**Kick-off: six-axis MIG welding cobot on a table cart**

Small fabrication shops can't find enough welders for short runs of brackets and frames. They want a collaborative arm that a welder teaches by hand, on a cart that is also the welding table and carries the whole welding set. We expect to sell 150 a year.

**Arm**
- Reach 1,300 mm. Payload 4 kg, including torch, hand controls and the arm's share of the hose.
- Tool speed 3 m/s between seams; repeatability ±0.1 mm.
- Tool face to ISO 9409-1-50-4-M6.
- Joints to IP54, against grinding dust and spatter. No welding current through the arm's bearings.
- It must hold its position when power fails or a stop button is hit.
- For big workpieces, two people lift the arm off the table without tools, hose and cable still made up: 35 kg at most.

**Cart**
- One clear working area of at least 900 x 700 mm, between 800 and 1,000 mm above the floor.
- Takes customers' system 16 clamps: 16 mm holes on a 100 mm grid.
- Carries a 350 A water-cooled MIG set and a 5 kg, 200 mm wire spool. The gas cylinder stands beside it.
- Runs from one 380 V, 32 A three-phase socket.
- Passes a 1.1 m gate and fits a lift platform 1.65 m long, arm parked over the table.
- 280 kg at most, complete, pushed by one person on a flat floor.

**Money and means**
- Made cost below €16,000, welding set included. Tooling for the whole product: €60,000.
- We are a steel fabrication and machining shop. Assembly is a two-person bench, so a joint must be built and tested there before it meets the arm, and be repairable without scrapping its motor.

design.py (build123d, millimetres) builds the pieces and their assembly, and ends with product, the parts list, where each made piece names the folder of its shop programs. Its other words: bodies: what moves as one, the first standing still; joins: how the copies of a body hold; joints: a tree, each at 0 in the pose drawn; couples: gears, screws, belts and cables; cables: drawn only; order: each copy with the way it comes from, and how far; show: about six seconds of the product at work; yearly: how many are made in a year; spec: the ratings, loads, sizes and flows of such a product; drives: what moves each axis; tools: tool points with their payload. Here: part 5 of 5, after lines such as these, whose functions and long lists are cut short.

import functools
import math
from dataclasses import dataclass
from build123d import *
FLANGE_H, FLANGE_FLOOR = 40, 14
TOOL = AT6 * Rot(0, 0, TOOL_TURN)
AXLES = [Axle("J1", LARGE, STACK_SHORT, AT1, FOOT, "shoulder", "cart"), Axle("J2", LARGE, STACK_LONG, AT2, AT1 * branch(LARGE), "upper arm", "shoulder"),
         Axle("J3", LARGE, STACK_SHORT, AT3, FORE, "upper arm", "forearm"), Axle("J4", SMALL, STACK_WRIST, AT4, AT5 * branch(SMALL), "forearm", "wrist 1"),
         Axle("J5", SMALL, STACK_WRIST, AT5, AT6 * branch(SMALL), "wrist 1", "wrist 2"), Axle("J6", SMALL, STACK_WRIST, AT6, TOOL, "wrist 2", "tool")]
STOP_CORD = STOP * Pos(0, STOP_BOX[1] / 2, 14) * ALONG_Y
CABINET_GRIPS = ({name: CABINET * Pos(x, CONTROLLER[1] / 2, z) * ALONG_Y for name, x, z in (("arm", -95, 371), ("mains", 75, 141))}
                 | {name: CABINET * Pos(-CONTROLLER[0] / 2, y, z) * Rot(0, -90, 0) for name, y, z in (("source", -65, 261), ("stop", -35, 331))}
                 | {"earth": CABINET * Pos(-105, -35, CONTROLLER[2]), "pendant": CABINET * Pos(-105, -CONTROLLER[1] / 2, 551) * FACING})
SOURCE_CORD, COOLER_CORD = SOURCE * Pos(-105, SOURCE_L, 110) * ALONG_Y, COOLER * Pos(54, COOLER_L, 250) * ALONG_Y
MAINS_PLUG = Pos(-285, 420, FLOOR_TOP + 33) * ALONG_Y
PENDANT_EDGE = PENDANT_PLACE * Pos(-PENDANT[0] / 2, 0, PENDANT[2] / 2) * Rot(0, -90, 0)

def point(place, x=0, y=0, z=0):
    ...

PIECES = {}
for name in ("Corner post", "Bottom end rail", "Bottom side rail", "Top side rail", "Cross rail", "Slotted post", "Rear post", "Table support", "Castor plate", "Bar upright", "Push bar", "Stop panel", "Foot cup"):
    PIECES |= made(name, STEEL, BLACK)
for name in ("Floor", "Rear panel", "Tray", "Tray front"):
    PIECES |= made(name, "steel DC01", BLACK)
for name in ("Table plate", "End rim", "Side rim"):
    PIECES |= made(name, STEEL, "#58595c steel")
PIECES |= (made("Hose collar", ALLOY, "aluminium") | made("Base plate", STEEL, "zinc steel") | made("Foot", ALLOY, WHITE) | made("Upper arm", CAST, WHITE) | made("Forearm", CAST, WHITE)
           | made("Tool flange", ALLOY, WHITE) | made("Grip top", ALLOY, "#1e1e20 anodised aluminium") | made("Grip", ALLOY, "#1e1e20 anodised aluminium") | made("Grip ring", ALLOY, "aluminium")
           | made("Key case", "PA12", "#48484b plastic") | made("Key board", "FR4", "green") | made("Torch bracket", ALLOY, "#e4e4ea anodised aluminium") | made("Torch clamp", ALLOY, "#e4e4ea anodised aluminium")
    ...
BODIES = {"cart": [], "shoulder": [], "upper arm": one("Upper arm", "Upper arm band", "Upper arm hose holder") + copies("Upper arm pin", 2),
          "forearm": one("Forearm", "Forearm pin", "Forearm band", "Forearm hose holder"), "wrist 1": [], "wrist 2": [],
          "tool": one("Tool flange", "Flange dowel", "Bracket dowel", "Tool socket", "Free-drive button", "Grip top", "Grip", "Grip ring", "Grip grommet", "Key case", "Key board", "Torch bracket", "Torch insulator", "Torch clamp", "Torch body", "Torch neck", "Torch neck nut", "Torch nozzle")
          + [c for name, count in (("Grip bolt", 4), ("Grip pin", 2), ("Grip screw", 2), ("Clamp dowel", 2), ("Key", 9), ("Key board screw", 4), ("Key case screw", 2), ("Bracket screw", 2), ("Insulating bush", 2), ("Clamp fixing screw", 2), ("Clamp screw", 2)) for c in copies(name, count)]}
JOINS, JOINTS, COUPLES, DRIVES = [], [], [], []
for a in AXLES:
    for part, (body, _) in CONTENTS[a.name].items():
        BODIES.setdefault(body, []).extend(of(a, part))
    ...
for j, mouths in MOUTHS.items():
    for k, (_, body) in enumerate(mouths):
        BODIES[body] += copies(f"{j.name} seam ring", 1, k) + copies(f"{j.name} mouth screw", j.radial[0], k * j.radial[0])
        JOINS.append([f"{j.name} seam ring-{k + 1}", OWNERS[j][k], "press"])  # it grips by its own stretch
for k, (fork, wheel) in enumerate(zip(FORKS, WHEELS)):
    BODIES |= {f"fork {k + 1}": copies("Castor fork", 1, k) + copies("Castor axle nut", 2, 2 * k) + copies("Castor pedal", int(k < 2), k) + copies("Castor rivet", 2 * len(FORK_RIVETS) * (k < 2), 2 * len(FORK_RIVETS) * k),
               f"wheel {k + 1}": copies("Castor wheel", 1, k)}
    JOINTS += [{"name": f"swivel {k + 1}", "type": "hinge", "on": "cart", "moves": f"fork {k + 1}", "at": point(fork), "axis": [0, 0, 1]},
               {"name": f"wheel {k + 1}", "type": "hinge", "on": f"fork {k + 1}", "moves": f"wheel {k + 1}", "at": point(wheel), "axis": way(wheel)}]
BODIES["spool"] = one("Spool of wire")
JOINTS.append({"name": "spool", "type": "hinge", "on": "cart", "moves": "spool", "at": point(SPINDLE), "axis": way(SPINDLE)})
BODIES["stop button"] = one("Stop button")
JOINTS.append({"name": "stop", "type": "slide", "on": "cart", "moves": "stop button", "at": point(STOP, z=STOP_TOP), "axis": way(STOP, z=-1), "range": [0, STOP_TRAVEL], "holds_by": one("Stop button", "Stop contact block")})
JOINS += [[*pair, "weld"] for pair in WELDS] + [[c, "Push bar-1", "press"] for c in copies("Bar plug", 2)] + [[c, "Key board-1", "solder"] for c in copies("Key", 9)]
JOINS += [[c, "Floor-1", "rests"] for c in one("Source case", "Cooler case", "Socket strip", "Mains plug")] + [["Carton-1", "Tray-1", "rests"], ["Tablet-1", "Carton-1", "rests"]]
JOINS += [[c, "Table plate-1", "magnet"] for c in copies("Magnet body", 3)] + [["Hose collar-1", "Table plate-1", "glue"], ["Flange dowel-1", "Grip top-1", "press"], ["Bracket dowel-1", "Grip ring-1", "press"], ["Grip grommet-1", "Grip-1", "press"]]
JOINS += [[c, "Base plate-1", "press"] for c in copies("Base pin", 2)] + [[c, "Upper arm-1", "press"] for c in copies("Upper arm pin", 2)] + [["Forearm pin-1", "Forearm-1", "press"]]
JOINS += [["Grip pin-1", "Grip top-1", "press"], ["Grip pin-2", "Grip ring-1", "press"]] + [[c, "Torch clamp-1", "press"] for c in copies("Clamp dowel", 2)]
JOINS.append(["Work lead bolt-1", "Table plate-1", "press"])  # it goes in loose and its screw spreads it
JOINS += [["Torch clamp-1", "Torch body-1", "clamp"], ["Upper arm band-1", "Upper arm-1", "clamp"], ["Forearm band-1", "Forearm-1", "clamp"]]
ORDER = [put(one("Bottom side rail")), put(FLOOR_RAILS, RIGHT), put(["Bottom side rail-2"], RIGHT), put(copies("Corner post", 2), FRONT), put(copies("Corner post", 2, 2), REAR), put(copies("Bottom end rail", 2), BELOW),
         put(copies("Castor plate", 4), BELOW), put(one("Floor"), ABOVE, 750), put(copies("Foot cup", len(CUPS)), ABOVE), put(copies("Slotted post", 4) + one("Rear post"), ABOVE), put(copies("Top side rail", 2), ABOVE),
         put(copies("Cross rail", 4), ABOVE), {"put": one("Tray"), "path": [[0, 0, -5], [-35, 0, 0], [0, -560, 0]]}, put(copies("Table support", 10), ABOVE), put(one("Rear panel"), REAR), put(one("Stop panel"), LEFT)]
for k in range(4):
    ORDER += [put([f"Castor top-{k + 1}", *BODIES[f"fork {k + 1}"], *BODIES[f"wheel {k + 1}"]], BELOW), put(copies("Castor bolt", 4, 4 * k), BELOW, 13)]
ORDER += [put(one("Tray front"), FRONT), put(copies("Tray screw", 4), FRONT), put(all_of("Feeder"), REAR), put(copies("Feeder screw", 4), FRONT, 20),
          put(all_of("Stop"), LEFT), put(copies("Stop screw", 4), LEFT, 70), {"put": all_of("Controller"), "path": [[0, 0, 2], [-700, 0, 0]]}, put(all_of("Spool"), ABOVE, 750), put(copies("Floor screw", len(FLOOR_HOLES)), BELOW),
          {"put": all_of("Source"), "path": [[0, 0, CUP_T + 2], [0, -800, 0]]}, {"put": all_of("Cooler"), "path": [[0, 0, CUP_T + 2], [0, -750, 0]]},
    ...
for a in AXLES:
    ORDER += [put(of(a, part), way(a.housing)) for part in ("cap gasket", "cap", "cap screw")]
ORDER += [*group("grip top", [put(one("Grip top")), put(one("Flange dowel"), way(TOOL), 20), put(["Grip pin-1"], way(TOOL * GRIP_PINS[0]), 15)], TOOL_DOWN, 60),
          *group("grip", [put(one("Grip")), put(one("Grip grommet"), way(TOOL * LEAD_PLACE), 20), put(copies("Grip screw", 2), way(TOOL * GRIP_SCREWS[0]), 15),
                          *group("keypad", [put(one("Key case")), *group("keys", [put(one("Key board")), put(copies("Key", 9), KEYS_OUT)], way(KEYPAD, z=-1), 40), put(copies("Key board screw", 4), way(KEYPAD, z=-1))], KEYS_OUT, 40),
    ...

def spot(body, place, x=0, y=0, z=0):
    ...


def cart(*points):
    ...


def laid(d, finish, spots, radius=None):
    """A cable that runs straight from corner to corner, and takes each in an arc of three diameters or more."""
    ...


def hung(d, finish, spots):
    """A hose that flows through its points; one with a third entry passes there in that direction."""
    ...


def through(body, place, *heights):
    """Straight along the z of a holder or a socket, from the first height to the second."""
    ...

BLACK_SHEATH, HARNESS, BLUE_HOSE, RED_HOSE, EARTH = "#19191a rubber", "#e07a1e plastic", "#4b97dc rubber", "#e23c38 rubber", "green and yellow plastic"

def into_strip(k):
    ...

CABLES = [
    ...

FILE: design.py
    laid(6, BLACK_SHEATH, [spot("cart", STOP_CORD, z=z) for z in (0, 40)] + cart((-417, -310, 853), (-417, -270, 853), (-340, -270, 853), (-340, 200, 853), (-340, 200, 520)) + [spot("cart", CABINET_GRIPS["stop"])]),
    laid(6, BLACK_SHEATH, [spot("cart", PENDANT_EDGE, 0, 55, z) for z in (0, 75)] + cart((95, -290, 822), (0, -290, 822), (0, -210, 740)) + [spot("cart", CABINET_GRIPS["pendant"])]),
    # mains
    laid(16, BLACK_SHEATH, [spot("cart", SOURCE_CORD), spot("cart", SOURCE_CORD, z=90), spot("cart", MAINS_PLUG, z=-100), spot("cart", MAINS_PLUG)]),
    laid(9, BLACK_SHEATH, cart((-240, 110, 205), (-240, 370, 205), (150, 370, 205), (150, 510, 205), (283, 510, 205), (283, 452.5, 205))),
    hung(9, BLACK_SHEATH, through("cart", COOLER_CORD, 0, 14) + cart((231, 108, 468), (299, 86, 480), (332, 76, 421), (335, 135, 355), (320, 214, 330), (292, 271, 301)) + into_strip(-1)),
    hung(9, BLACK_SHEATH, through("cart", CABINET_GRIPS["mains"], 0, 14) + cart((199, 401, 350), (254, 425, 349), (281, 413, 299)) + into_strip(1)),
]


def move(seconds, *angles, steady=False):
    return {"move": {a.name: angle for a, angle in zip(AXLES, angles)}, "seconds": seconds, **({"steady": True} if steady else {})}


SHOW = [move(0.8, -16.4, 6.2, 11.2, 11.6, 1.2, 36.1),
        move(0.4, -8.6, 3.8, 14.6, 12.1, -0.1, 28.4, steady=True), move(0.4, -0.3, 3, 15.7, 12, -1.5, 20.2, steady=True),
        move(0.4, 8.1, 3.8, 14.5, 11.6, -3, 11.9, steady=True), move(0.4, 16.3, 6.2, 11.1, 10.8, -4.4, 3.8, steady=True),
        move(1.1, 11.2, -23.4, 39, 19.1, -2.8, -180), move(0.3, 11.2, -21.5, 44.8, 26.8, -2.8, -180), move(2, 11.2, -21.5, 44.8, 26.8, -2.8, 180, steady=True),
        move(1.1, -25, 0, 0, 0, 50, 0), move(0.6, 0, 0, 0, 0, 0, 0)]

product = {
    "name": "Six-axis MIG welding cobot on a table cart", "yearly": 150, "pieces": PIECES, "bodies": BODIES, "joins": JOINS, "joints": JOINTS, "couples": COUPLES, "drives": DRIVES,
    "tools": [{"on": "Tool flange-1", "at": point(TOOL, z=-FLANGE_H), "payload_kg": 4}], "cables": CABLES, "order": ORDER, "show": SHOW,
    "spec": {"grams": 230000, "volts": 380, "watts": 14000},  # the mass is an estimate: arm, base, cart and welding set
}
